# PCB safety relay with forcibly guided contacts

**Who needs it, and why**
- Makers of emergency-stop, light-curtain and door-interlock modules.
- Three working contacts close when the coil is on and feed the machine. A fourth, closed when it is off, reports that they have opened.

**Safety**
- With any one contact welded, every contact of the other kind stays at least 0.5 mm open (IEC 61810-3).
- A contact spring that breaks at its tip leaves its contact open.
- The coil and feedback circuits are 24 V safety circuits; the working contacts may carry mains. Between the two: 5.5 mm through air, and a 2,500 V test.

**Electrical**
- Each contact: 6 A at 250 V AC or 30 V DC, all three working contacts at once.
- At most 100 milliohms per contact path, also after long storage.
- Coil: 24 V DC, at most 0.6 W, energised for whole shifts.

**Environment**
- -40 to +70 °C ambient.
- Wave soldered: no flux may get inside. No washing.
- Inspectors can see the contacts without opening the relay.

**Fit**
- Existing boards, 1.6 mm thick, with ten 1.4 mm holes in two rows 10.16 mm apart. Gaps along each row, from the coil end: 13.97, 5.08, 11.43 and 5.08 mm.
- The first pair of holes is the coil's. In each row, holes two and three serve one contact, and four and five another.
- Pins show at least 1 mm below the board.
- Relays stand side by side at 13 mm pitch.
- At most 45 mm long and 27 mm above the board.
- The solder joints are the only support: at most 25 g.

**Business**
- 1,000,000 a year.
- Factory cost at most 3 euros.

The designer's answer:

Positions: x runs from the coil end, y up from the board, z across from the middle. NO contacts close when the coil is on; the NC contact is the feedback.

## Design decisions

**1. Coil upright at one end, contacts in two stations beside it.** The holes put two contacts in each row, so two poles stand side by side at each station. A coil lying under the contacts would need 9.6 mm for the winding, 15.7 from the leaf roots to the top of the card, and about 4 for floor and roof. That is 29.3 mm, over the 27 allowed. Upright, the coil shares the contacts' height, and the body is 40 x 24 mm.

**2. One rigid card holds all four moving leaves on both faces.** A pusher that touched only one face would slide on past a welded leaf and close the other contacts. Each slot narrows to 0.28 mm round a 0.2 mm leaf, so a stuck leaf blocks the card after 0.08 mm of play. The card is PPS-GF40, because its slots set the contact timing and sit just above the hot rivets.

**3. Gap and stroke.**
- The armature swings 9.1 degrees. Its arm, 10 mm long, moves the card 1.49 mm after 0.1 mm of play.
- The card holds the leaves 14.5 mm above their roots and the rivets sit at 12.7 mm, so on a leaf that bends from its root the rivet moves about 0.8 as far.
- The NO contacts stand 0.93 mm open at rest. About 0.25 mm of card travel is left after they touch, an estimate to be tested.
- The NC's fixed spring follows its partner for 0.3 mm. If the NC welds, the NO contacts can close by about that much: 0.93 - 0.3 = 0.63 mm stays open, before the slots' play and the leaves' bow.

**4. Leaves that open by themselves.** All contact leaves are phosphor bronze, 0.2 x 2.8 mm. Free of the card, a NO leaf springs 1.2 degrees toward its partner: 0.93 - 12.7 x sin 1.2° = 0.66 mm open. The NC leaf springs back 4.2 degrees: 0.93 mm, less 0.3 of follow, is 0.63 mm. Fences between the leaves keep a broken one from its partner.

**5. Magnets hold the rest position.** The card must hold the NC leaf bent by 14.5 x sin 4.2° = 1.06 mm. At 0.20 N/mm (3EI/L³) that takes 0.21 N, and the three NO leaves, bent 0.30 mm each, add 0.18 N. The closed NC contact presses with 0.14 N, which adds 0.11 N at the card. In a plain armature, a return spring would supply this 0.5 N over the whole stroke. After 1.06 mm the NC leaf no longer helps the coil, and the NO leaves push back with another 0.46 N. At 0.6 W this winding gives 162 ampere-turns. Across the 0.5 mm gap then left under an 18 mm² pole they pull 4π·10⁻⁷ x 162² x 18·10⁻⁶ / (2 x 0.0005²) = 1.19 N, or 0.63 N at the card through the 5.3 to 10 lever. That is less than the 0.96 N needed. A magnet's hold fades as the armature leaves its stop. So two samarium cobalt magnets sit between two pole plates, and the yoke ends stand in the gaps. The magnets hold the card at rest with an estimated 1.1 N, and the coil shifts their flux to the other pole faces.

**6. It must also let go.** Non-magnetic shims keep the pole faces apart: 0.25 mm on the operated faces, 0.15 mm on the resting ones. Operated, the magnets hold with an estimated 0.7 N. The springs push back with 1.3 N, or 0.9 N without help from the contacts.

**7. The winding fills the height.** 7,100 turns of 0.056 mm wire measure 1,155 ohms: 24²/1,155 = 0.50 W and 147 ampere-turns. The core, yokes and pole plates are low-carbon steel, annealed. This is cheaper than nickel iron, and the cost aim decides it.

**8. Walls between mains and 24 V.** A barrier moulded with the base and the end wall of a separate drive housing stand between coil and contacts. A middle wall parts the near and far poles, and the card's two pairs of keels straddle it. Beyond the card, a rib of the cover stands in the wall's forked top. A two-walled partition parts the stations, and the return spring works in its window.

**9. Contacts.** The rivets carry 0.3 mm of silver tin oxide on copper. Solid silver heads would use the costly alloy through all 0.8 mm, eight times per relay. A gold flash protects them in storage. The fixed springs are preloaded on stops: (0.27 + 0.2) mm x 0.30 N/mm = 0.14 N on a closed NO contact.

**10. Clear cover, sealed below.** The cover is amber polycarbonate, and the base is open at its long sides, so the contacts can be seen. Epoxy closes the underside and locks the pins. A 0.6 mm vent lets air out during the cure and stays open, which is allowed because nobody washes the relay. The cover's long sides are 0.8 mm thick at the rim, and the body is 12.9 mm wide. Sides of 1.0 mm, the least that our moulder fills, would make it 13.3, too wide for the 13 mm pitch. The ends and the roof keep 1.0 mm.

## Making a million a year

- **Base, drive housing, bobbin:** injection moulded in PBT-GF30 V0. The terminal slots open sideways, along the base mould's pull.
- **Armature holder:** the same resin, moulded over the pole plates. Cores for the magnet pockets hold the plates apart.
- **Card:** a two-plate mould whose halves meet at the slots' waists.
- **Cover:** a two-plate mould, gated on the rim.
- **Yokes and pole plates:** stamped; the core is cold headed. All are annealed, then nickel plated.
- **Terminals and coil pins:** stamped from 0.5 mm brass and tin plated.
- **Contact springs:** two blanks serve all eight; only the bend at the root differs for the NC.
- **Return spring:** stamped from 0.1 mm stainless strip.
- **Pivot pin:** cut from stainless wire.
- **Bought:** rivets, magnets, winding wire, epoxy.

## Putting it together

1. Stake the springs to the terminals and the rivets to the springs, and push the eight sets into the base from both sides. Ramps lift the fixed springs onto their stops.
2. Press the coil pins into the bobbin, wind, and solder the ends. Insert the core and stake on the yokes.
3. Weld the shims to the pole plates, mould the holder over them and glue in the magnets.
4. Bring the armature to the coil, lower both into the base and press in the pivot pin.
5. Add the drive housing and the return spring.
6. Hold the five springs with combs and lower the card.
7. Bend the fixed springs to set overtravel and force, and trim the magnets to set pick-up.
8. Fit the cover, pour and cure the epoxy, and test, with the drop-out voltage measured on every relay.

## Check against the brief

- **0.5 mm open with a weld:** estimated at 0.60 mm, and 0.52 after setting a relay with the loosest pivot. To be tested on every relay.
- **Broken tip:** met, 0.63 mm or more.
- **5.5 mm and 2,500 V:** the shortest air path is estimated at 5.7 mm; to be tested. The last two NO poles have only about 3.4 mm between them, so they must not mix mains and safe low voltage. Someone will, so the walls there must lengthen this path to 5.5 mm as well; how has to be worked out, and the body may grow longer or taller, but not wider.
- **6 A at 70 °C:** the weakest corner, to be tested at 250 V AC and at 30 V DC, with all three working contacts loaded. The leaf carries 6/0.56 = 11 A/mm², and 18 beside the rivet hole. The base near the rivets may reach its resin's lasting limit. If it does, the leaves need a copper alloy that conducts better, or the base a resin that lasts at more heat.
- **100 milliohms, whole shifts and -40 °C:** to be tested.
- **Coil power:** met, with 24²/1,155 = 0.50 W at room temperature, where coils are rated. At -40 °C the copper has 24% less resistance and the coil draws about 0.65 W until it warms. That is over 0.6 W, so the buyer must say whether the module's supply can bear it; if not, the coil must be taller, with about 9% more turns of the same wire, as thinner wire would cost pick-up margin. Pick-up is estimated at 17 V with the coil at room temperature, and at 17 x 1.31 = 22 V if the copper reaches 100 °C. A hot coil at 70 °C leaves little margin at 24 V, hence the trimming; whether that is enough must be tested hot.
- **Flux:** to be tested.
- **Visible contacts:** met for a relay whose long sides are both free. Missed in a row, where the neighbours hide them. The buyer must say whether a look before soldering is enough.
- **Holes and pins:** met. The 0.9 x 0.5 mm pins measure 1.03 mm across corners and show 1.9 mm below the board.
- **13 mm pitch:** met, at 2 x (5.65 + 0.8) = 12.9 mm wide. The cover must come from a moulder who can fill 0.8 mm, and may cost more.
- **Length and height:** met, 40 and 24 mm. Parting the last two poles may add at most 5 and 3 mm.
- **Mass:** about 19 g estimated; to be weighed. Iron is kept to the magnetic circuit, with no metal frame.
- **Cost:** not costed. It has to be worked out against the 3 euros before release, with the magnets and the thin-sided cover included. Bimetal rivets, plain steel and shared spring blanks serve it.

Two more trade-offs: the card's slots and the pivot bore need gauging, and drop-out depends on an anneal that has to be done outside. A relay that sticks keeps the machine running, so drop-out voltage is measured on every finished relay at room temperature. The estimate is 7 V, and a relay that still holds at 2.4 V, a tenth of the coil's rating, is scrapped. At -40 °C that limit becomes 2.4 x 0.76 = 1.8 V, so a module that is switched off must leave less than this on the coil.

Next, with nothing of it in the model that follows yet; all three hold up its release:

1. Part the last two poles further.
2. Get the buyer's answers on contacts hidden in a row and on the cold coil's 0.65 W.
3. Work out the cost.

design.py (build123d, millimetres) builds the pieces and their assembly, and ends with product, the parts list, where each made piece names the folder of its shop programs. Its other words: bodies: what moves as one, the first standing still; joins: how the copies of a body hold; joints: a tree, each at 0 in the pose drawn; stops: copies that meet at the end of a range; followers: pushed along until they touch; springs: their two ends; cables: drawn only; order: each copy with the way it comes from, and how far; show: about six seconds of the product at work; set: formed after fitting; pushed: stays until it is moved on; in_place: wound, tied or threaded where it sits; limbs: a latch, tab or flap that bends as part of its piece; yearly: how many are made in a year; spec: the ratings, loads, sizes and flows of such a product.

FILE: design.py
"""Four-pole PCB safety relay, 24 V DC, 3 NO + 1 NC, with forcibly guided contacts.

It lies on a long side: x runs from the coil to the contacts, y up from the circuit board, z across.
"""
from functools import cache
from itertools import accumulate
from math import acos, atan2, cos, degrees, hypot, radians, sin, tan

from build123d import *


draft = 0.5
slope = tan(radians(draft))
wall = 0.85  # of the glass-filled mouldings
grip, barb, barb_l = 0.02, 0.2, 0.6  # what is pressed into plastic is tight, and bites with a barb
play = 0.05
ramp = 0.4  # lead-ins for the springs

# Cover
length = 40
height = 24
width = 12.9
cover_wall, cover_side = 1, 0.8  # the long sides are slimmer, for the 13 mm pitch
cover_ledge, cover_r = 0.15, 0.5
rim_y, pip_r, pip_inset = 0.4, 1.3, 5.8
vent_size, vent_depth, vent_r, vent_d, vent_hole = 3.5, 0.5, 1, 1.6, 0.6
prop_x, prop_z = (13, 15), (3.6, 4.5)  # two ribs stand on the housing and set the card's headroom

# Board face: the slim safety relay footprint, for ten holes of 1.4
row_z = 10.16 / 2
pin_gaps = (13.97, 5.08, 11.43, 5.08)
pin_x = list(accumulate(pin_gaps, initial=(length - sum(pin_gaps)) / 2))
pin_t, pin_w, pin_length, pin_point = 0.5, 0.9, 3.5, 0.7
neck_y = (0.6, 1.3)  # the pins step inward inside the seal

# Base
base_x, base_half = (1.16, 38.84), 5.5
under_y, seal_y, ledge_y, floor_y = 0.5, 1.4, 3.3, 7
foot_x, foot_z, drive_x = 4, 2.6, (9.2, 20.8)
plateau_x, plateau_half, plateau_r = (3.6, 37.7), 3.1, 1
recess_x, recess_half, recess_y = ((19.6, 27.8), (32.4, 36.8)), 0.75, 4.3  # depth
boss_x, boss_d, boss_h, dimple_d = 16.7, 2.6, 0.4, 0.6
post_w, post_top, post_r, post_z = 3, 14.5, 0.4, (4.3, 5.2)
eye_d, eye_z = 2.4, 5.3
pocket_x, pocket_y = (12, 19.1), 5.1  # room for the bobbin's flange and the armature
barrier_x, barrier_top = 21.8, 18
middle_end, middle_top, rail_end = 38.6, 20.4, 35.8
fork_half, fork_floor, fork_play, rib_half = 1.45, 19.2, 0.1, 0.55  # beyond the card the middle wall's top takes the cover's rib
partition_x, window_x, window_top, inner_half = (27.9, 33.3), (28.8, 32.4), 17.8, 5.25
core_out_x, core_out_y = (33, 33.6), (4.3, 6.3)
well_at, well_d, well_depth = (29.4, 4.2), 2.4, 0.6  # a well in the far side keeps the gate's vestige off the cover
fence_top, fence_t, fence_gap = 15.4, 0.88, 0.1
stop_y, stop_z = (17.3, 18.4), 4.8  # ribs that hold the fixed springs just under their rivets
housing_top, housing_half, housing_step = 21.9, 5.34, (2.6, 0.5)
tenon_half, tenon_y = 2.5, 5.7  # the housing's end wall reaches into the base

# Coil: 7,100 turns of 0.056 wire, 1,155 ohms; 0.5 W and 147 ampere-turns at 24 V
coil_x, pivot_x, pivot_y = 6.6, 15.7, 12.4
winding_d, winding_half, tube_d, flange_t = 9.6, 7.5, 5.3, 0.85
ridge_r, ridge_pitch, ridges = 0.8, 0.33, 45  # the outer turns lie in ridges
flange_x, flange_half, flange_corner = (1.15, 1.8, 8.8, 11.6), (5.45, 5.2, 4.2), (2.8, 1.8)
tag_z, tag_top, tag_knee, tag_lean, tag_barb_y = 4, 8, 4.55, 7, 3
tag_step = (2.9, 3.9, 3.4)  # x, y, z: the flange's corners are sunk, so that the tags lie flat outside the wire's way
core_d, tenon_d, stake_d, stake_h = 3.5, 2.2, 3, 0.3
yoke_t, yoke_r, yoke_half, pole_half, pole_tip = 1.21, 0.8, 3.5, 3, 3.8
yoke_neck, yoke_barb = 2 * yoke_half - pole_half, 6
core_half = winding_half + flange_t
seat_y = pivot_y - core_half - yoke_t

# Armature. Forces at the card: the magnets hold it at rest with 1.1 N, and operated with 0.7 N. There the springs push back
# with 1.3 N (0.9 N without the contacts), and 24 V pulls with 1.6 N. It picks up at about 17 V and drops out at about 7 V.
pivot_d, pivot_play, pivot_grip, pivot_chamfer = 1.2, 0.1, 0.012, 0.15
bore_x = -pivot_play / 2  # the bore lies toward the coil: the pin bears on its loaded side, and the play costs no stroke
plate_t, plate_half, plate_w, plate_gap = 1.21, 6.8, 6, 2.7
magnet_t, magnet_l, magnet_y = plate_gap - play, 1.5, 1.85
shim_t, rest_shim_t, shim_l, shim_w = 0.25, 0.15, 1.7, 4.6  # keep the operated and the resting poles from sticking
holder_y, holder_z, hub_d, hub_z = 3.55, 3.85, 2.1, 4.2
arm_length, arm_half, arm_crank = 10, 1.5, (7.2, 8.2)
knuckle_x, knuckle_w, knuckle_h, knuckle_play = 1.9, 1.1, 0.5, 0.1
holder_x = plate_gap / 2 + plate_t + wall

# Contact springs and rivets
leaf_t, leaf_w, leaf_r, leaf_foot, lane_z, root_y = 0.2, 2.8, 0.4, 1.8, 3.05, 7.2
reach, shoulder, fixed_length, moving_length, tongue_w, tongue_point = 12.7, 13.1, 13.9, 15.3, 1.6, 0.3
moving_lean, fixed_lean = 2.1, 1
# How much further each spring leans when free. Every contact opens over 0.6 by itself, and closed it presses 0.14 N
free_lean = {"Moving spring": -1.2, "NC moving spring": -2 * moving_lean, "Fixed spring": 1.2, "NC fixed spring": 2.4}
ear_from, ear_l, ear_h = 7.2, 2, 0.65
rivet_d, rivet_h, rivet_dome, shank_d, tail_d, tail_h = 2.2, 0.8, 0.2, 1.1, 1.6, 0.3
stake_play = 0.05  # in each hole that takes a plated rivet, peg or tenon
nc_follow = 0.3  # the NC's fixed spring follows so far before it meets its stop, less what the leaves bow
pair_gap = leaf_t + 2 * rivet_h + reach * (sin(radians(moving_lean)) + sin(radians(fixed_lean)))

# Terminals: x of the pin, x of the upright, y of the knee
crank_slope, crank_r, crank_z, tab_y, tab_z, first_upright = 12, 0.4, (4.4, 5.4), 5.2, 1.5, 23.6
cranks = {"long": (pin_x[1], first_upright, 2.75), "middle": (pin_x[2], first_upright + pair_gap, 2.5),
          "short": (pin_x[3], pin_x[4] - pair_gap, 2.9), "straight": (pin_x[4], pin_x[4], 0)}
lug_y, lug_z = (2.6, 3.8), 2.6  # the straight terminals are pressed in by a lug
peg_d, peg_h, peg_y, peg_pitch, peg_head, peg_dent = 0.75, 0.3, 6.15, 1.55, 1.25, (0.62, 0.3)
leaf_x = {kind: upright - (pin_t + leaf_t) / 2 for kind, (_, upright, _) in cranks.items()}
NEAR, FAR = 1, -1
# Poles: side, terminal of the moving spring, terminal of the fixed spring. The first is the NC.
poles = [(NEAR, "middle", "long"), (FAR, "long", "middle"), (NEAR, "short", "straight"), (FAR, "short", "straight")]

# Card and return spring
card_y, card_x, card_half, nose_half = (22, 22.85), (21.2, 35.7), 5.05, 2.5
slot_w, slot_l, slot_y, slot_flare = 0.28, 2.1, 21.7, 10  # waisted, so that a leaf can tilt with little play
pad_w, pad_y, pad_z, cheek_t = 2.2, 21.2, 4.9, 0.8  # pads grip the leaves close above their rivets
keel_x, spare_w = ((20.9, 28.4), (31.5, card_x[1])), 0.6
return_x, return_t, return_w, return_lean, return_length = 30.9, 0.1, 4, 5, 15.6
return_slot, return_waist = 1, 22.3
return_r, return_clip, return_foot = 0.6, 1.5, 3.5
return_free, clip_free = 6, -5  # 0.08 N on the card at rest; the clip's leg springs against its seat


def swing(face):
    """The armature's tilt at which a pole face, so far from its middle, meets the yoke."""
    return degrees(acos(yoke_t / 2 / hypot(face, plate_half)) - atan2(plate_half, face))


rest_angle, work_angle = swing(plate_gap / 2 - rest_shim_t), swing(plate_gap / 2 - shim_t)
knuckle, knuckle_operated = (Vector(pivot_x, pivot_y) + Vector(knuckle_x, arm_length).rotate(Axis.Z, a) for a in (rest_angle, -work_angle))
stroke = knuckle_operated.X - knuckle.X - knuckle_play  # of the card


def level(y):
    """A plane parallel to the circuit board, facing up."""
    return Plane((0, y, 0), x_dir=(1, 0, 0), z_dir=(0, 1, 0))


def across(half):
    return -half, half


def span(xs, ys):
    """A rectangle between two x and two y."""
    (x0, x1), (y0, y1) = sorted(xs), sorted(ys)
    return Face(Wire.make_polygon([(x0, y0), (x1, y0), (x1, y1), (x0, y1)]))


def both_ways(points):
    """An outline that is symmetric about its first axis, from its lower half."""
    return [*points, *((u, -v) for u, v in reversed(points))]


def strip(points, t, r):
    """The edge view of a strip, t thick, along a centre line whose corners have the inner radius r."""
    with BuildSketch() as edge:
        with BuildLine():
            FilletPolyline(*points, radius=r + t / 2) if len(points) > 2 else Line(*points)
        trace(line_width=t)
    return edge.sketch


def along(lean, distance):
    """The point so far up a leaf that leans toward the coil."""
    return -distance * sin(radians(lean)), distance * cos(radians(lean))


# ---- Cover, base, housing and seal

def cover_half(y):
    """Half the cover's outer width at a height."""
    return width / 2 - (y - rim_y) * slope


@cache
def make_cover():
    ledge, ceiling, ends = floor_y + 2 * play, height - cover_wall, length - width - 2 * (cover_wall - cover_side)
    room = 2 * (cover_half(ledge) - cover_side - cover_ledge)
    corner = Vector(-length / 2, -width / 2)
    vent = corner + Vector(vent_size, vent_size) / 2
    with BuildPart() as cover:
        with BuildSketch(level(rim_y)):
            RectangleRounded(length, width, cover_r)
        extrude(amount=height - rim_y, taper=draft)
        fillet(cover.faces().sort_by(Axis.Y)[-1].edges(), cover_r / 2)
        with BuildSketch(level(rim_y)):
            RectangleRounded(length - 2 * cover_wall, width - 2 * cover_side, cover_r / 2)
        extrude(amount=ledge - rim_y, taper=draft, mode=Mode.SUBTRACT)
        with BuildSketch(level(ledge)):
            RectangleRounded(room + ends, room, cover_r)
        extrude(amount=ceiling - ledge, taper=draft, mode=Mode.SUBTRACT)
        fillet(cover.faces().filter_by(Axis.Y).sort_by(Axis.Y)[-2].edges(), cover_r / 2)
        with BuildSketch(level(ceiling)):  # sunk corner
            with Locations(corner):
                RectangleRounded(2 * (vent_size + cover_wall), 2 * (vent_size + cover_wall), vent_r + cover_wall)
            Rectangle(room + ends, room, mode=Mode.INTERSECT)
        extrude(amount=-vent_depth)
        with BuildSketch(level(height)), Locations(corner):
            RectangleRounded(2 * vent_size, 2 * vent_size, vent_r)
        extrude(amount=-vent_depth, mode=Mode.SUBTRACT)
        with BuildSketch(level(height - vent_depth)), Locations(vent):
            Circle(vent_d / 2)
        extrude(amount=vent_depth / 2)
        with BuildSketch(level(height)), Locations(vent):  # the vent stays open: the relay is flux-proof, not washable
            Circle(vent_hole / 2)
        extrude(amount=-vent_depth - cover_wall, mode=Mode.SUBTRACT)
        with BuildSketch(level(ceiling)):
            add([span([x - length / 2 for x in prop_x], [way * z for z in prop_z]) for way in (-1, 1)])
        extrude(amount=housing_top - ceiling)
        with BuildSketch(level(ceiling)):  # the rib between the last two poles stands in the base's fork
            add(span((rail_end + 2 * fork_play - length / 2, (length - cover_wall) / 2), across(rib_half)))
        extrude(amount=fork_floor - ceiling, taper=draft)
        with BuildSketch(Plane.XY.offset(width / 2 - cover_side), Plane.XY.offset(-width / 2)):  # stand-off pips
            with Locations([(x, pip_r) for x in across(length / 2 - pip_inset)]):
                Circle(pip_r)
            add(span(across(length), (0, rim_y)), mode=Mode.INTERSECT)
        extrude(amount=cover_side)
    return cover.part


def base_pockets(top):
    """The base's openings from above, up to a height."""
    with BuildPart() as pockets:
        with BuildSketch(level(seat_y)):  # the lower yoke is pressed in here
            add(span((coil_x - yoke_half, coil_x + yoke_neck), across(yoke_half - grip / 2)))
            add(span((coil_x, pivot_x + yoke_t / 2 - grip), across(pole_half - grip / 2)))
        extrude(amount=top - seat_y)
        with BuildSketch(level(seat_y)), Locations((coil_x, 0)):
            Circle(stake_d / 2 + play)
        extrude(amount=-stake_h - play)
        for x, y in zip(pocket_x, (ledge_y, pocket_y)):  # drive room
            with BuildSketch(level(y)):
                add(span((0, x), across(post_z[0] - (floor_y - y) * slope)))
            extrude(amount=top - y, taper=-draft)
        with BuildSketch(level(floor_y - return_foot)):  # seat of the return spring
            add(span((return_x + return_t / 2 - grip, return_x - return_clip - return_t / 2 + grip), across(return_w / 2 - grip / 2)))
        extrude(amount=top - floor_y + return_foot)
        with BuildSketch(level(tenon_y)):  # seat of the housing's end wall
            add(span((drive_x[1] - wall + grip / 2, drive_x[1] - grip / 2), across(tenon_half - grip / 2)))
        extrude(amount=top - tenon_y)
        with BuildSketch(level(floor_y - play)):  # the housing comes down along the barrier
            add(span((pocket_x[1] - wall, drive_x[1] + play), across(base_half + play)))
        extrude(amount=top - floor_y + play, taper=-draft)
        with BuildSketch(level(window_top - play)):  # the partition is open at the top
            add(span((window_x[0] + play, window_x[1] - play), across(inner_half - wall)))
        extrude(amount=top - window_top + play, taper=-draft)
        with BuildSketch(level(fork_floor)):
            add(span((rail_end, length), across(rib_half + fork_play - play)))
        extrude(amount=top - fork_floor)
    return pockets.part


def base_recesses():
    """Two oblong recesses core out the base between the near and far terminals."""
    with BuildPart() as recesses:
        with BuildSketch(level(0)):
            add([span(xs, across(recess_half)) for xs in recess_x])
        extrude(amount=recess_y, taper=draft)
    return recesses.part


def plateau():
    """The bare middle of the underside."""
    with BuildSketch() as middle:
        add(span(plateau_x, across(plateau_half)))
        fillet(middle.vertices(), plateau_r)
    return middle.sketch


def post_outline(w):
    with BuildSketch() as post:
        with Locations((pivot_x, floor_y - 1)):
            Trapezoid(w, post_top - floor_y + 1, 90 - draft, align=(Align.CENTER, Align.MIN))
        fillet(post.vertices().group_by(Axis.Y)[-1], post_r)
    return post.sketch


def is_nc(moving, fixed):
    return leaf_x[fixed] < leaf_x[moving]


def between_leaves(moving, fixed, y, gap):
    """The two faces of a wall between a pole's leaves, a gap from the fixed one as it lies on its stop."""
    face = leaf_t / 2 + gap - along(fixed_lean, y - root_y)[0]
    if is_nc(moving, fixed):
        face += nc_follow * (y - root_y) / reach
        return leaf_x[fixed] + face, leaf_x[fixed] + face + fence_t
    return leaf_x[fixed] - face, leaf_x[fixed] - face - fence_t


def leaf_rib(xs, ys, end):
    """A rib from the middle wall out to a z, with a ramp on its first face that lifts the fixed spring as it is pushed in."""
    with BuildPart() as rib:
        with BuildSketch():
            add(span(xs, ys))
        extrude(amount=end, taper=draft)
        tip = rib.faces().sort_by_distance((sum(xs) / 2, sum(ys) / 2, 2 * end))[0]
        chamfer(tip.edges().sort_by(Axis.X)[0 if xs[0] < xs[1] else -1], ramp, 2 * ramp, reference=tip)
    return rib.part


@cache
def make_base():
    left, right = base_x
    with BuildPart() as base:
        with BuildSketch():
            Polygon((left, under_y), (right, under_y), (right, floor_y), (drive_x[0], floor_y), (drive_x[0], ledge_y),
                    (left, ledge_y), align=None)
        extrude(amount=base_half, taper=draft)
        with BuildSketch():  # partition between the two contact stations
            add(span(partition_x, (floor_y - 1, middle_top)))
            add(span((drive_x[1] - play, barrier_x), (floor_y - 1, barrier_top)))  # barrier between drive and contacts
        extrude(amount=inner_half, taper=draft)
        with BuildSketch():  # middle wall between the near and far contacts; the card rides on it
            add(span((drive_x[1], middle_end), (floor_y - 1, stop_y[1])))
            add(span((drive_x[1], rail_end), (floor_y - 1, card_y[0] - play)))
        extrude(amount=wall / 2)
        with BuildSketch():
            add(span((rail_end - wall, middle_end), (stop_y[1] - play, middle_top - play)))
        extrude(amount=fork_half)
        with BuildSketch():
            add(span(window_x, (floor_y, window_top)))
        extrude(amount=base_half, taper=-draft, mode=Mode.SUBTRACT)
        with BuildSketch(Plane.XY.offset(post_z[0])):  # bearing post
            add(post_outline(post_w))
        extrude(amount=post_z[1] - post_z[0])
        with BuildSketch(Plane.XY.offset(post_z[1])), Locations((pivot_x, pivot_y)):
            Circle(eye_d / 2)
        extrude(amount=eye_z - post_z[1])
        with Locations((pivot_x, pivot_y, eye_z)):
            CounterSinkHole((pivot_d - pivot_grip) / 2, pivot_d / 2 + pivot_chamfer, eye_z)
        with BuildSketch(Plane.XY.offset(crank_z[0])):  # terminal slots, open to the side
            for kind, (pin, _, _) in cranks.items():
                with Locations((pin, 0)):
                    add(strip(crank_line(kind), pin_t - grip, crank_r + grip / 2))
        with BuildSketch(Plane.XY.offset(tag_z - pin_w / 2 - 2 * play)):  # the coil pin passes at the corner
            add(span((0, pin_x[0] + pin_t), (0, floor_y)))
            add(span(core_out_x, core_out_y))
        with BuildSketch(Plane.XY.offset(foot_z)):  # room for the bobbin's foot
            add(span((0, foot_x), (seat_y, floor_y)))
        with BuildSketch(Plane.XY.offset(lug_z)), Locations((pin_x[4], sum(lug_y) / 2)):
            Rectangle(pin_t - grip, lug_y[1] - lug_y[0] - grip)
        extrude(amount=base_half, mode=Mode.SUBTRACT)
        for kind, (pin, _, _) in cranks.items():  # each slot has a flared mouth
            with BuildSketch(Plane.XY.offset(base_half - ramp / 2)), Locations((pin, 0)):
                add(strip(crank_line(kind), pin_t - grip, crank_r + grip / 2))
            extrude(amount=ramp, taper=-25, mode=Mode.SUBTRACT)
        with BuildSketch(Plane.XY.offset(tab_z - play)):  # room for the leaf on each upright
            for _, upright, _ in cranks.values():
                add(span((upright - pin_t / 2 - peg_h - play, upright + pin_t / 2), (tab_y, floor_y + play)))
        extrude(amount=base_half, taper=-draft, mode=Mode.SUBTRACT)
        mirror(about=Plane.XY)
        with BuildSketch(Plane.XY.offset(-base_half)), Locations(well_at):  # well for the gate
            Circle(well_d / 2)
        extrude(amount=well_depth, taper=10, mode=Mode.SUBTRACT)
        for side, moving, fixed in poles:  # a fence keeps a broken leaf from its partner, and a rib stops the fixed spring
            add(leaf_rib(between_leaves(moving, fixed, root_y + ear_from, ear_h + fence_gap), (floor_y - 2 * play, fence_top), side * inner_half))
            add(leaf_rib(between_leaves(moving, fixed, stop_y[1], -lane_z * slope), stop_y, side * stop_z))
        with BuildSketch(level(0)):  # channel for the seal
            add(span((0, length), across(width)))
            add(plateau(), mode=Mode.SUBTRACT)
        extrude(amount=seal_y, mode=Mode.SUBTRACT)
        with BuildSketch(level(under_y - boss_h)), Locations((boss_x, 0)):
            Circle(boss_d / 2)
        extrude(amount=2 * boss_h)
        fillet(base.faces().sort_by(Axis.Y)[0].edges(), 0.75 * boss_h)
        with BuildSketch(level(0)), Locations((boss_x, 0)):
            Circle(dimple_d / 2)
        extrude(amount=under_y - boss_h / 2, mode=Mode.SUBTRACT)
        add([base_pockets(height), base_recesses()], mode=Mode.SUBTRACT)
    return base.part


@cache
def make_housing():
    (left, right), (run, fall) = drive_x, housing_step
    with BuildPart() as housing:
        with BuildSketch(level(floor_y)):
            add(span(drive_x, across(housing_half)))
        extrude(amount=housing_top - floor_y, taper=draft)
        with BuildSketch(level(floor_y)):
            add(span((left - 1, right - wall), across(housing_half - wall)))
        extrude(amount=housing_top - wall - floor_y, taper=draft, mode=Mode.SUBTRACT)
        with BuildSketch(level(housing_top)):  # the roof is slotted for the upper yoke and the arm
            add(span((left, right - wall - 3 * play), across(pole_half + 0.3)))
            add(span((left, left + run), across(housing_half - wall - 3 * play)))
        extrude(amount=-wall, mode=Mode.SUBTRACT)
        with BuildSketch(level(floor_y)):
            add(span((right - wall, right), across(tenon_half)))
            with Locations([(right - wall / 2, z) for z in across(tenon_half + barb - barb_l / 2)]):  # crush ribs
                Circle(barb_l / 2)
        extrude(amount=tenon_y + play - floor_y)
        with BuildSketch():  # the notches rest on the bearing posts
            add(post_outline(post_w + 2 * play))
            Polygon((left, housing_top - fall), (left + run / 2, housing_top - fall), (left + run, housing_top),
                    (left, housing_top), align=None)
        extrude(amount=width, both=True, mode=Mode.SUBTRACT)
    return housing.part


@cache
def make_seal():
    with BuildPart() as seal:
        with BuildSketch(level(under_y)):
            with Locations((length / 2, 0)):
                RectangleRounded(length - 2 * cover_wall, width - 2 * cover_side, cover_r / 2)
            add(plateau(), mode=Mode.SUBTRACT)
        extrude(amount=seal_y - under_y)
        for side in (NEAR, FAR):
            add(coil_pin_at(side) * make_coil_pin(side), mode=Mode.SUBTRACT)
            add([terminal_at(kind, side) * make_terminal(kind, side) for kind in cranks], mode=Mode.SUBTRACT)
    return seal.part


# ---- Coil and iron, about the middle of the coil

def winding_room():
    """The room between the bobbin's flanges, and in the sunk corners."""
    x, y, z = tag_step
    with BuildPart() as room:
        with BuildSketch(Plane.XY.offset(z)):
            add(span((-length / 2, x - coil_x), (y - pivot_y, 0)))
        extrude(amount=length / 2 - z, taper=-draft)
        mirror(about=Plane.XY)
        with BuildSketch():
            Rectangle(length, 2 * winding_half - 2 * play)
        extrude(amount=length / 2, both=True, taper=-draft)
    return room.part

@cache
def make_bobbin():
    foot, back, cheek, front = (x - coil_x for x in flange_x)
    (lower, upper, inner), (big, small) = flange_half, flange_corner
    nose = [(cheek, -inner), (front - small, -inner), (front, small - inner)]
    outside = pivot_y - ledge_y
    with BuildPart() as bobbin:
        with BuildSketch(level(-outside)):
            Polygon(*both_ways([(foot, -lower), (cheek, -lower), *nose]), align=None)
        with BuildSketch(level(winding_half - 2 * play)):
            Polygon(*both_ways([(back, big - upper), (back + big, -upper), (cheek, -upper), *nose]), align=None)
        extrude(amount=outside - winding_half + 2 * play)
        with BuildSketch(level(seat_y - pivot_y)):  # feet for the coil pins
            add([span((foot, foot_x - coil_x - play), (way * (foot_z + play), way * lower)) for way in (-1, 1)])
        extrude(amount=yoke_t)
        add(winding_room(), mode=Mode.SUBTRACT)
        Cylinder(tube_d / 2, 2 * core_half, rotation=(90, 0, 0))
        for way in (-1, 1):  # the staked yokes clamp the bobbin, and lie between its cheeks
            with BuildSketch(level(way * core_half)):
                add([span((-yoke_half - play, length), across(yoke_half + play)), span((cheek, length), across(width))])
            extrude(amount=way * 2 * yoke_t, mode=Mode.SUBTRACT)
        with BuildSketch(level(0)):
            Circle((core_d + grip) / 2)
        extrude(amount=core_half, both=True, taper=-draft, mode=Mode.SUBTRACT)
        with BuildSketch(level(0)), Locations([(pin_x[0] - coil_x, z) for z in across(tag_z)]):
            Rectangle(pin_t - grip, pin_w - grip)
        extrude(amount=-pivot_y, mode=Mode.SUBTRACT)
    return bobbin.part

@cache
def make_winding():
    with BuildPart() as winding:
        with BuildSketch():
            add(span((0, winding_d / 2 - ridge_r), across(winding_half)))
            with Locations((winding_d / 2 - ridge_r, 0)), GridLocations(0, ridge_pitch, 1, ridges):
                Circle(ridge_r)
            add(span((tube_d / 2, winding_d), across(winding_half - play)), mode=Mode.INTERSECT)
        revolve(axis=Axis.Y)
    return winding.part


@cache
def make_core():
    """Along z. Staking swells both tenons into the yokes."""
    with BuildPart() as core:
        Cylinder(stake_d / 2, 2 * (core_half + yoke_t + stake_h))
        Cylinder(stake_d / 2, 2 * (core_half + yoke_t), mode=Mode.SUBTRACT)
        Cylinder((tenon_d + stake_play) / 2, 2 * (core_half + yoke_t))
        Cylinder(core_d / 2, 2 * core_half)
    return core.part


def yoke_line():
    y, x = core_half + yoke_t / 2, pivot_x - coil_x
    return [(-yoke_half, y), (x, y), (x, pole_tip)]


def yoke_outline(end):
    return both_ways([(-yoke_half, -yoke_half), (yoke_half, -yoke_half), (yoke_neck, -pole_half), (yoke_barb, -pole_half),
                      (yoke_barb + barb_l / 2, -pole_half - barb), (yoke_barb + barb_l, -pole_half), (end, -pole_half)])


@cache
def make_yoke():
    with BuildPart() as yoke:
        with BuildSketch():
            add(strip(yoke_line(), yoke_t, yoke_r))
        extrude(amount=yoke_half, both=True)
        with BuildSketch(level(0)):
            Polygon(*yoke_outline(length), align=None)
            Circle((tenon_d + stake_play) / 2, mode=Mode.SUBTRACT)
        extrude(amount=height, mode=Mode.INTERSECT)
    return yoke.part


def pin_outline(inner, outer, above):
    """A pointed pin as (y, z) about its own middle; it steps to inner and outer, and goes on with the points above."""
    edge, tip, point = pin_w / 2, -pin_length, pin_point - pin_length
    return [(neck_y[1], inner), (neck_y[0], -edge), (point, -edge), (tip, -edge / 3), (tip, edge / 3),
            (point, edge), (neck_y[0], edge), (neck_y[1], outer), *above][::-1]


def coil_pin_outline(side):
    inner, outer = (tag_z - row_z + z for z in across(pin_w / 2))
    barbs = [[(tag_barb_y, z), (tag_barb_y, z + bite), (tag_barb_y + barb_l, z)] for z, bite in ((outer, barb), (inner, -barb))]
    points = pin_outline(inner, pin_w / 2 - play, [(seal_y + play, outer), *barbs[0], (tag_top, outer), (tag_top, inner), *barbs[1][::-1]])
    return [(y, side * z) for y, z in points][::side]


@cache
def make_coil_pin(side):
    """It is pressed in straight. Its tag is folded out flat for winding, wrapping and soldering, and then bent up."""
    tip = Vector(0, tag_knee) + along(tag_lean, tag_top - tag_knee)
    with BuildPart() as pin:
        with BuildSketch():
            add(strip([(0, -pin_length), (0, tag_knee), tip], pin_t, crank_r))
        extrude(amount=row_z, both=True)
        with BuildSketch(Plane.YZ):
            Polygon(*coil_pin_outline(side), align=None)
        extrude(amount=length, both=True, mode=Mode.INTERSECT)
    return pin.part


def coil_pin_at(side):
    return Pos(pin_x[0], 0, side * row_z)


# ---- Armature, about its pivot

@cache
def make_pole_plate():
    with BuildPart() as plate:
        Box(plate_t, 2 * plate_half, plate_w)
        fillet(plate.edges().filter_by(Axis.X), plate_t / 2)
    return plate.part


@cache
def make_shim(t):
    with BuildPart() as shim:
        Box(t, shim_l, shim_w)
    return shim.part


@cache
def make_magnet():
    """Both are magnetised the same way along x, in the finished relay."""
    with BuildPart() as magnet:
        Box(magnet_t, magnet_l, plate_w)
    return magnet.part


def shim_places(t, end):
    return [Rot(Z=a) * Pos((plate_gap - t) / 2, end * (plate_half - shim_l / 2)) for a in (0, 180)]


plate_places = [Rot(Z=a) * Pos((plate_gap + plate_t) / 2, 0) for a in (0, 180)]
magnet_places = [Pos(0, y) for y in across(magnet_y)]


def armature_inserts():
    return [at * make_pole_plate() for at in plate_places]


def magnet_pockets(top):
    """Open to the near side. Their cores hold the pole plates apart in the mould."""
    with BuildPart() as pockets:
        with BuildSketch(Plane.XY.offset(-plate_w / 2)), Locations(magnet_places):
            Rectangle(plate_gap, magnet_l + play)
        extrude(amount=top + plate_w / 2, taper=-draft)
    return pockets.part


@cache
def make_holder():
    left, right = (knuckle_x + x for x in across(wall / 2))
    with BuildPart() as holder:
        with BuildSketch():
            Rectangle(2 * holder_x, 2 * holder_y)
        extrude(amount=holder_z, both=True, taper=draft)
        Cylinder(hub_d / 2, 2 * hub_z)
        with BuildSketch():  # the arm is cranked over the plate's end, and its knuckle drives the card
            Polygon((left, holder_y - wall), (holder_x, holder_y - wall), (holder_x, arm_crank[0]), (right, arm_crank[1]),
                    (right, arm_length), (left, arm_length), align=None)
            with Locations((knuckle_x, arm_length)):
                SlotOverall(knuckle_w, knuckle_h)
        extrude(amount=arm_half, both=True)
        with Locations((bore_x, 0)):
            Cylinder((pivot_d + pivot_play) / 2, 2 * hub_z, mode=Mode.SUBTRACT)
        add([*armature_inserts(), magnet_pockets(hub_z)], mode=Mode.SUBTRACT)
    return holder.part


@cache
def make_pivot():
    with BuildPart() as pivot:
        Cylinder(pivot_d / 2, 2 * eye_z)
        chamfer(pivot.edges().filter_by(GeomType.CIRCLE), pivot_chamfer)
    return pivot.part


# ---- Terminals about their pins; springs about their roots

def crank_line(kind):
    """A terminal's centre line, from the point of its pin."""
    pin, upright, knee = cranks[kind]
    run = upright - pin
    bends = [(0, knee), (run, knee + run * tan(radians(crank_slope)))] if run else []
    return [(0, -pin_length), *bends, (run, floor_y)]


def terminal_outline(kind, side):
    inner, outer, tab, lug = (z - row_z for z in (*crank_z, tab_z, lug_z))
    above = [(floor_y, outer), (floor_y, tab), (tab_y, tab),
             (tab_y, tab + barb_l), (tab_y - barb, tab + 2 * barb_l), (tab_y, tab + 2 * barb_l), (tab_y, inner)]
    if kind == "straight":
        above += [(lug_y[1], inner), (lug_y[1], lug), (lug_y[0], lug), (lug_y[0], inner)]
    points = pin_outline(inner, outer, above)
    return [(y, side * z) for y, z in points][::side]


def peg_places(side):
    return [(peg_y, side * (lane_z - row_z + z)) for z in across(peg_pitch / 2)]


@cache
def make_terminal(kind, side, staked=True):
    """Two half-sheared pegs are staked over the leaf."""
    back = crank_line(kind)[-1][0] + pin_t / 2
    with BuildPart() as terminal:
        with BuildSketch():
            add(strip(crank_line(kind), pin_t, crank_r))
        extrude(amount=row_z, both=True)
        with BuildSketch(Plane.YZ):
            Polygon(*terminal_outline(kind, side), align=None)
        extrude(amount=length, both=True, mode=Mode.INTERSECT)
        with BuildSketch(Plane.YZ.offset(back)), Locations(peg_places(side)):
            Circle(peg_d / 2)
        extrude(amount=-peg_h, mode=Mode.SUBTRACT)
        with BuildSketch(Plane.YZ.offset(back - pin_t)), Locations(peg_places(side)):
            Circle((peg_d + stake_play if staked else peg_d) / 2)
        extrude(amount=-peg_h)
        if staked:  # a centre punch spreads each peg
            with BuildSketch(Plane.YZ.offset(back - pin_t - leaf_t)), Locations(peg_places(side)):
                Circle(peg_head / 2)
            extrude(amount=leaf_t - peg_h)
            with BuildSketch(Plane.YZ.offset(back - pin_t - peg_h)), Locations(peg_places(side)):
                Circle(peg_dent[0] / 2)
            extrude(amount=peg_dent[1], mode=Mode.SUBTRACT)
    return terminal.part


def terminal_at(kind, side):
    return Pos(cranks[kind][0], 0, side * row_z)


def leaf_line(lean, top):
    return [(0, -leaf_foot), (0, 0), along(lean, top)]


def leaf_tip(top):
    """One edge of a leaf above its rivet, as (up, across); a moving spring goes on in a pointed tongue."""
    tongue = [(top - tongue_point, tongue_w / 2), (top, tongue_w / 2 - tongue_point)] if top > fixed_length else []
    return [(shoulder, leaf_w / 2), (fixed_length, tongue_w / 2), *tongue]


def leaf(lean, top):
    """A contact leaf with the holes for its pegs and its rivet."""
    with BuildPart() as blade:
        with BuildSketch():
            add(strip(leaf_line(lean, top), leaf_t, leaf_r))
        extrude(amount=leaf_w / 2, both=True)
        with BuildSketch(Plane.YZ), Locations([(peg_y - root_y, z) for z in across(peg_pitch / 2)]):
            Circle((peg_d + stake_play) / 2)
        with BuildSketch(Plane.YZ.rotated((0, 0, lean))):
            Polygon(*leaf_tip(top), (top, leaf_w / 2), align=None)
            mirror(about=Plane.XZ)
            with Locations((reach, 0)):
                Circle((shank_d + stake_play) / 2)
        extrude(amount=leaf_t, both=True, mode=Mode.SUBTRACT)
    return blade.part


@cache
def make_moving_spring():
    return leaf(moving_lean, moving_length)


def ear_line():
    """Across a fixed spring at the ears that stiffen it."""
    edge = leaf_w / 2 + leaf_r + leaf_t / 2
    return [(-ear_h - leaf_t / 2, -edge), (0, -edge), (0, edge), (-ear_h - leaf_t / 2, edge)]


@cache
def make_fixed_spring():
    with BuildPart() as spring:
        add(leaf(fixed_lean, fixed_length))
        with BuildSketch(Plane(Rot(Z=fixed_lean) * level(ear_from).location)):
            add(strip(ear_line(), leaf_t, leaf_r))
        extrude(amount=ear_l)
    return spring.part


@cache
def make_contact():
    """Along z, about the middle of its leaf, as staked."""
    seat, shank = leaf_t / 2, (shank_d + stake_play) / 2
    with BuildPart() as contact:
        with BuildSketch(Plane.XZ):
            with BuildLine():
                rim = Polyline((0, seat + rivet_h), (0, -seat - tail_h), (tail_d / 2, -seat - tail_h), (tail_d / 2, -seat),
                               (shank, -seat), (shank, seat), (rivet_d / 2, seat), (rivet_d / 2, seat + rivet_h - rivet_dome))
                TangentArc(rim @ 0, rim @ 1, tangent=(1, 0))
            make_face()
        revolve(axis=Axis.Z)
    return contact.part


def moving_at(side, moving, fixed):
    return Pos(leaf_x[moving], root_y, side * lane_z)


def fixed_at(side, moving, fixed):
    return Pos(leaf_x[fixed], root_y, side * lane_z) * Rot(Y=180 if is_nc(moving, fixed) else 0)


def contact_on(lean, way):
    """A rivet on its leaf, facing along x or against it."""
    return Rot(Z=lean) * Pos(0, reach) * Rot(Y=90 * way)


def return_line():
    bottom = floor_y - return_foot + return_t / 2 - root_y
    return [(-return_clip, bottom + return_foot - 1), (-return_clip, bottom), (0, bottom), (0, 0), along(return_lean, return_length)]


@cache
def make_return_spring():
    """Its foot is a U, which is squeezed into the base."""
    with BuildPart() as spring:
        with BuildSketch():
            add(strip(return_line(), return_t, return_r))
        extrude(amount=return_w / 2, both=True)
    return spring.part


def funnel(x, z, w, l, waist, flare=0):
    """An opening through the card, w by l, with a lead-in below its waist and a flare above."""
    mouth, top = w / 2 + ramp, w / 2 + (height - waist) * tan(radians(flare))
    edge = [(mouth, waist - slot_y + pad_y), (w / 2, waist), (top, height)]
    with BuildPart() as opening:
        with BuildSketch(Plane.XY.offset(z)), Locations((x, 0)):
            Polygon(*edge, *((-u, y) for u, y in reversed(edge)), align=None)
        extrude(amount=l / 2, both=True)
    return opening.part


def slot_places():
    """At rest the card holds all four leaves toward the coil."""
    offset_x = along(moving_lean, slot_y - root_y)[0] + (leaf_t - slot_w) / 2
    return [(leaf_x[moving] + offset_x, side * lane_z) for side, moving, _ in poles]


def leaf_slots():
    return [funnel(x, z, slot_w, slot_l, slot_y, slot_flare) for x, z in slot_places()]


return_tip = Vector(return_x, root_y) + along(return_lean, return_length)


@cache
def make_card():
    bottom, top = card_y
    left, right = knuckle.X - knuckle_w / 2, knuckle.X + knuckle_w / 2 + knuckle_play
    groove = wall / 2 + play
    with BuildPart() as card:
        with BuildSketch(level(bottom)):
            add([span(card_x, across(card_half)), span((left - wall, card_x[1]), across(nose_half))])
            with Locations((slot_places()[1][0], -lane_z)):  # a spare slot
                Rectangle(spare_w, slot_l, mode=Mode.SUBTRACT)
        extrude(amount=top - bottom)
        with BuildSketch(level(bottom)):  # pads for the leaves, and a cheek for the knuckle
            add([span((x - pad_w / 2, x + pad_w / 2), [-z / lane_z * out for out in (wall, pad_z)]) for x, z in slot_places()])
            add(span((right, right + cheek_t), across(nose_half)))
        extrude(amount=pad_y - bottom)
        with BuildSketch(level(bottom)):  # two keels straddle the middle wall: they guide the card and part the poles
            add([span(xs, (way * groove, way * fork_half)) for xs in keel_x for way in (-1, 1)])
        extrude(amount=middle_top + play - bottom)
        with BuildSketch(level(height)):  # room for the cover's rib
            add(span((rail_end - stroke - play, length), across(rib_half + 2 * fork_play)))
        extrude(amount=-height, mode=Mode.SUBTRACT)
        add([*leaf_slots(), funnel((left + right) / 2, 0, right - left, 2 * (arm_half + 3 * play), slot_y),
             funnel(return_tip.X + (return_slot - return_t) / 2, 0, return_slot, return_w + ramp, return_waist)], mode=Mode.SUBTRACT)
    return card.part


if __name__ == "__main__":
    relay = Pos(0, 0, width / 2)
    coil = relay * Pos(coil_x, pivot_y)
    armature = relay * Pos(pivot_x, pivot_y) * Rot(Z=rest_angle)
    assembly = Compound(children=[
        relay * make_base(),  # Base-1
        relay * Pos(length / 2, 0) * make_cover(),  # Cover-1
        relay * make_housing(),  # Drive housing-1
        relay * make_seal(),  # Seal-1
        coil * make_bobbin(),  # Bobbin-1
        coil * make_winding(),  # Winding-1
        coil * Rot(X=-90) * make_core(),  # Core-1
        *[coil * Rot(X=a) * make_yoke() for a in (0, 180)],  # Yoke
        relay * coil_pin_at(NEAR) * make_coil_pin(NEAR),  # Near coil pin-1
        relay * coil_pin_at(FAR) * make_coil_pin(FAR),  # Far coil pin-1
        armature * make_holder(),  # Armature holder-1
        *[armature * at * make_pole_plate() for at in plate_places],  # Pole plate
        *[armature * at * make_shim(shim_t) for at in shim_places(shim_t, -1)],  # Residual shim
        *[armature * at * make_shim(rest_shim_t) for at in shim_places(rest_shim_t, 1)],  # Rest shim
        *[armature * at * make_magnet() for at in magnet_places],  # Magnet
        armature * make_pivot(),  # Pivot pin-1
        relay * make_card(),  # Card-1
        relay * Pos(return_x, root_y) * make_return_spring(),  # Return spring-1
        relay * terminal_at("long", NEAR) * make_terminal("long", NEAR),  # Near long terminal-1
        relay * terminal_at("middle", NEAR) * make_terminal("middle", NEAR),  # Near middle terminal-1
        relay * terminal_at("short", NEAR) * make_terminal("short", NEAR),  # Near short terminal-1
        relay * terminal_at("straight", NEAR) * make_terminal("straight", NEAR),  # Near straight terminal-1
        relay * terminal_at("long", FAR) * make_terminal("long", FAR),  # Far long terminal-1
        relay * terminal_at("middle", FAR) * make_terminal("middle", FAR),  # Far middle terminal-1
        relay * terminal_at("short", FAR) * make_terminal("short", FAR),  # Far short terminal-1
        relay * terminal_at("straight", FAR) * make_terminal("straight", FAR),  # Far straight terminal-1
        relay * moving_at(*poles[0]) * make_moving_spring(),  # NC moving spring-1
        relay * fixed_at(*poles[0]) * make_fixed_spring(),  # NC fixed spring-1
        *[relay * moving_at(*pole) * make_moving_spring() for pole in poles[1:]],  # Moving spring
        *[relay * fixed_at(*pole) * make_fixed_spring() for pole in poles[1:]],  # Fixed spring
        *[relay * moving_at(*pole) * contact_on(moving_lean, -1 if is_nc(*pole[1:]) else 1) * make_contact() for pole in poles],  # Contact
        *[relay * fixed_at(*pole) * contact_on(fixed_lean, -1) * make_contact() for pole in poles],  # Contact
    ])


def world(x, y, z=0):
    return [x, y, z + width / 2]


def made(name, material, finish, **more):
    return {name: {"folder": name.lower().replace(" ", "_"), "material": material, "finish": finish, **more}}


def terminal_name(kind, side):
    return f"{'Near' if side == NEAR else 'Far'} {kind} terminal"


# Each spring set: its limb, leaf, rivet, terminal, side, x, and the way its rivet faces
spring_sets = [(f"{role} {n}", f"NC {role} spring-1" if n == 1 else f"{role.title()} spring-{n - 1}", f"Contact-{n + len(poles) * k}",
                terminal_name(kinds[k], side) + "-1", side, leaf_x[kinds[k]], 1 if leaf_x[kinds[k]] < leaf_x[kinds[1 - k]] else -1)
               for n, (side, *kinds) in enumerate(poles, 1) for k, role in enumerate(("moving", "fixed"))]
coil_pins = ["Near coil pin-1", "Far coil pin-1"]
resin, pale = "PBT-GF30 V0", "#e4e4d8 plastic"
up, down, near = [0, 1, 0], [0, -1, 0], [0, 0, 1]
throw = rest_angle + work_angle

product = {
    "name": "PCB safety relay, 24 V DC, 3 NO + 1 NC",
    "yearly": 1000000,
    "pieces": {
        **made("Cover", "PC V0", "clear amber #ffa412"),
        **made("Base", resin, pale), **made("Drive housing", resin, pale), **made("Bobbin", resin, pale),
        **made("Armature holder", resin, pale), **made("Card", "PPS-GF40", pale),
        **made("Core", "cold-heading steel C10C", "nickel", set=True),
        **made("Yoke", "steel DC01", "nickel"),
        **made("Pole plate", "steel DC01", "nickel"),
        **made("Residual shim", "stainless steel 304", "nickel"), **made("Rest shim", "stainless steel 304", "nickel"),
        **made("Pivot pin", "stainless steel 304", "stainless steel"),
        **made("Near coil pin", "brass C260", "tin", set=True), **made("Far coil pin", "brass C260", "tin", set=True),
        **{name: piece for kind in cranks for side in (NEAR, FAR)
           for name, piece in made(terminal_name(kind, side), "brass C260", "tin", set=True).items()},
        **{name: piece for spring in free_lean for name, piece in made(spring, "phosphor bronze", "phosphor bronze", flexible=True).items()},
        **made("Return spring", "stainless spring steel 301", "stainless steel", flexible=True),
        "Contact": {"bought": "bimetal contact rivet 2.2 x 0.8, shank 1.1: 0.3 of AgSnO2 on copper, gold flashed, 6 A 250 V",
                    "material": "silver tin oxide on copper", "finish": "gold", "grams": 0.03, "set": True},
        "Magnet": {"bought": "Sm2Co17 block magnet 6 x 1.5 x 2.65, 1.1 T", "material": "samarium cobalt", "finish": "dark grey", "grams": 0.2},
        "Winding": {"bought": "enamelled copper wire 0.056 class F, 7100 turns, 24 V 0.5 W", "material": "copper", "finish": "copper", "grams": 3.8},
        "Seal": {"bought": "epoxy sealing resin", "material": "epoxy", "finish": "#d9d6bc plastic", "grams": 0.25},
    },
    "bodies": {
        "frame": ["Base-1"],
        "armature": ["Armature holder-1", *(f"{name}-{n}" for name in ("Pole plate", "Residual shim", "Rest shim", "Magnet") for n in (1, 2))],
        "card": ["Card-1"],
    },
    "joins": [
        ["Seal-1", "Base-1", "glue"], ["Cover-1", "Seal-1", "glue"], ["Drive housing-1", "Base-1", "press"],
        ["Pivot pin-1", "Base-1", "press"], ["Yoke-2", "Base-1", "press"], ["Winding-1", "Bobbin-1", "linked"],
        ["Return spring-1", "Base-1", "press"],  # its U springs against the seat, and the cover shuts it in
        *(join for n, pin in enumerate(coil_pins, 1) for join in (
            ["Core-1", f"Yoke-{n}", "stake"], [pin, "Bobbin-1", "press"], [pin, "Seal-1", "glue"],
            [f"Residual shim-{n}", f"Pole plate-{n}", "weld"], [f"Rest shim-{n}", f"Pole plate-{n}", "weld"],
            ["Armature holder-1", f"Pole plate-{n}", "overmould"], [f"Magnet-{n}", "Armature holder-1", "glue"])),
        *(join for _, spring, contact, terminal, *_ in spring_sets for join in (
            [contact, spring, "stake"], [terminal, spring, "stake"], [terminal, "Base-1", "press"], [terminal, "Seal-1", "glue"])),
    ],
    "joints": [
        # The coil's field drives the armature, and the magnets hold it on its stop at rest
        {"name": "rock", "type": "hinge", "on": "frame", "moves": "armature", "at": world(pivot_x, pivot_y), "axis": [0, 0, -1], "range": [0, throw]},
        {"name": "slide", "type": "slide", "on": "frame", "moves": "card", "at": world(knuckle.X, knuckle.Y), "axis": [1, 0, 0],
         "range": [-knuckle_play, stroke + knuckle_play]},
    ],
    "stops": [{"joint": "rock", "at": 0, "between": ["Rest shim-1", "Yoke-1"]},
              {"joint": "rock", "at": throw, "between": ["Residual shim-2", "Yoke-1"]}],
    "limbs": [{"name": limb, "of": spring, "with": [contact], "box": [[-2, 0, -leaf_w], [2, moving_length + 1, leaf_w]],
               "at": world(x, root_y, side * lane_z), "axis": [0, 0, -1],
               "range": [0, 6] if "moving" in limb else [0, degrees(nc_follow / reach)] if limb == "fixed 1" else [0, 1.5]}
              for limb, spring, contact, _, side, x, _ in spring_sets],
    "followers": [{"joint": "slide", "between": ["Card-1", "Armature holder-1"], "pushed": True},
                  *({"joint": f"moving {n}", "between": [f"moving {n}", "Card-1"], "pushed": True} for n in range(1, 5)),
                  *({"joint": f"fixed {n}", "between": [f"Contact-{n + 4}", f"Contact-{n}"], "toward": 1 if n == 1 else -1} for n in range(1, 5))],
    "springs": [{"copy": "Return spring-1", "from": ["frame", world(return_x, floor_y - return_foot)],
                 "to": ["card", world(return_tip.X, return_tip.Y)]}],
    # The winding's ends are wrapped round the coil pins and soldered
    "cables": [{"d": 0.1, "finish": "copper", "through": [
        ["frame", world(coil_x - winding_d / 2 * cos(radians(45)), tag_top - 2, side * winding_d / 2 * sin(radians(45))), [-1, 0, 0]],
        ["frame", world(pin_x[0] + pin_t / 2 + along(tag_lean, tag_top - 1 - tag_knee)[0], tag_top - 1, side * tag_z), [-1, 0, 0]]]} for side in (NEAR, FAR)],

    "order": [
        {"put": ["Base-1"]},
        *(step for limb, spring, contact, terminal, side, _, facing in spring_sets for step in (
            {"group": limb, "steps": [{"put": [terminal]}, {"put": [spring], "from": [-1, 0, 0], "travel": 2},
                                      {"put": [contact], "from": [facing, 0, 0], "travel": 3}]},
            {"put": ["@" + limb], "from": [0, 0, side], "travel": 8})),
        *({"group": f"plate {n}", "steps": [{"put": [f"Pole plate-{n}"]},
                                            {"put": [f"Residual shim-{n}", f"Rest shim-{n}"], "from": [way, 0, 0], "travel": 3}]}
          for n, way in ((1, -1), (2, 1))),
        {"group": "armature", "steps": [
            {"put": ["@plate 1", "@plate 2"]},
            {"put": ["Armature holder-1"], "from": near, "travel": 10},  # it is moulded over them
            {"put": ["Magnet-1", "Magnet-2"], "from": near, "travel": 8}]},
        {"group": "drive", "steps": [
            {"put": ["Bobbin-1"]}, {"put": coil_pins, "from": down, "travel": 10},
            {"put": ["Winding-1"], "in_place": "wound"},  # with the tags folded out; they are bent up after dip soldering
            {"put": ["Core-1"], "from": up, "travel": 22},
            {"put": ["Yoke-1"], "from": up, "travel": 5}, {"put": ["Yoke-2"], "from": down, "travel": 8},
            {"put": ["@armature"], "from": near, "travel": 10}]},
        {"put": ["@drive"], "from": up, "travel": 28},
        {"put": ["Pivot pin-1"], "from": near, "travel": 12},
        {"put": ["Drive housing-1"], "from": up, "travel": 18},
        {"put": ["Return spring-1"], "from": up, "travel": 22},
        {"put": ["Card-1"], "from": up, "travel": 5},  # combs from both sides hold the five springs at their places
        # From the open sides, overtravel is set by bending each fixed spring's head over its stop, and force by bending
        # its root; pick-up is set by trimming the magnets
        {"put": ["Cover-1"], "from": up, "travel": 25},
        {"put": ["Seal-1"], "in_place": "poured"},
    ],
    "show": [step for _ in range(2) for step in (
        {"move": {"rock": throw}, "seconds": 0.8}, {"move": {"rock": throw}, "seconds": 0.7},
        {"move": {"rock": 0}, "seconds": 0.8}, {"move": {"rock": 0}, "seconds": 0.7})],
    "spec": {"size": [length, height + pin_length, width], "grams": 19, "volts": 24, "watts": 0.5,
             "work": [{"drive": "rock", "by": "motor", "out": "slide", "travel": 1.4, "newtons": 0.42, "rated": 16}]},
}
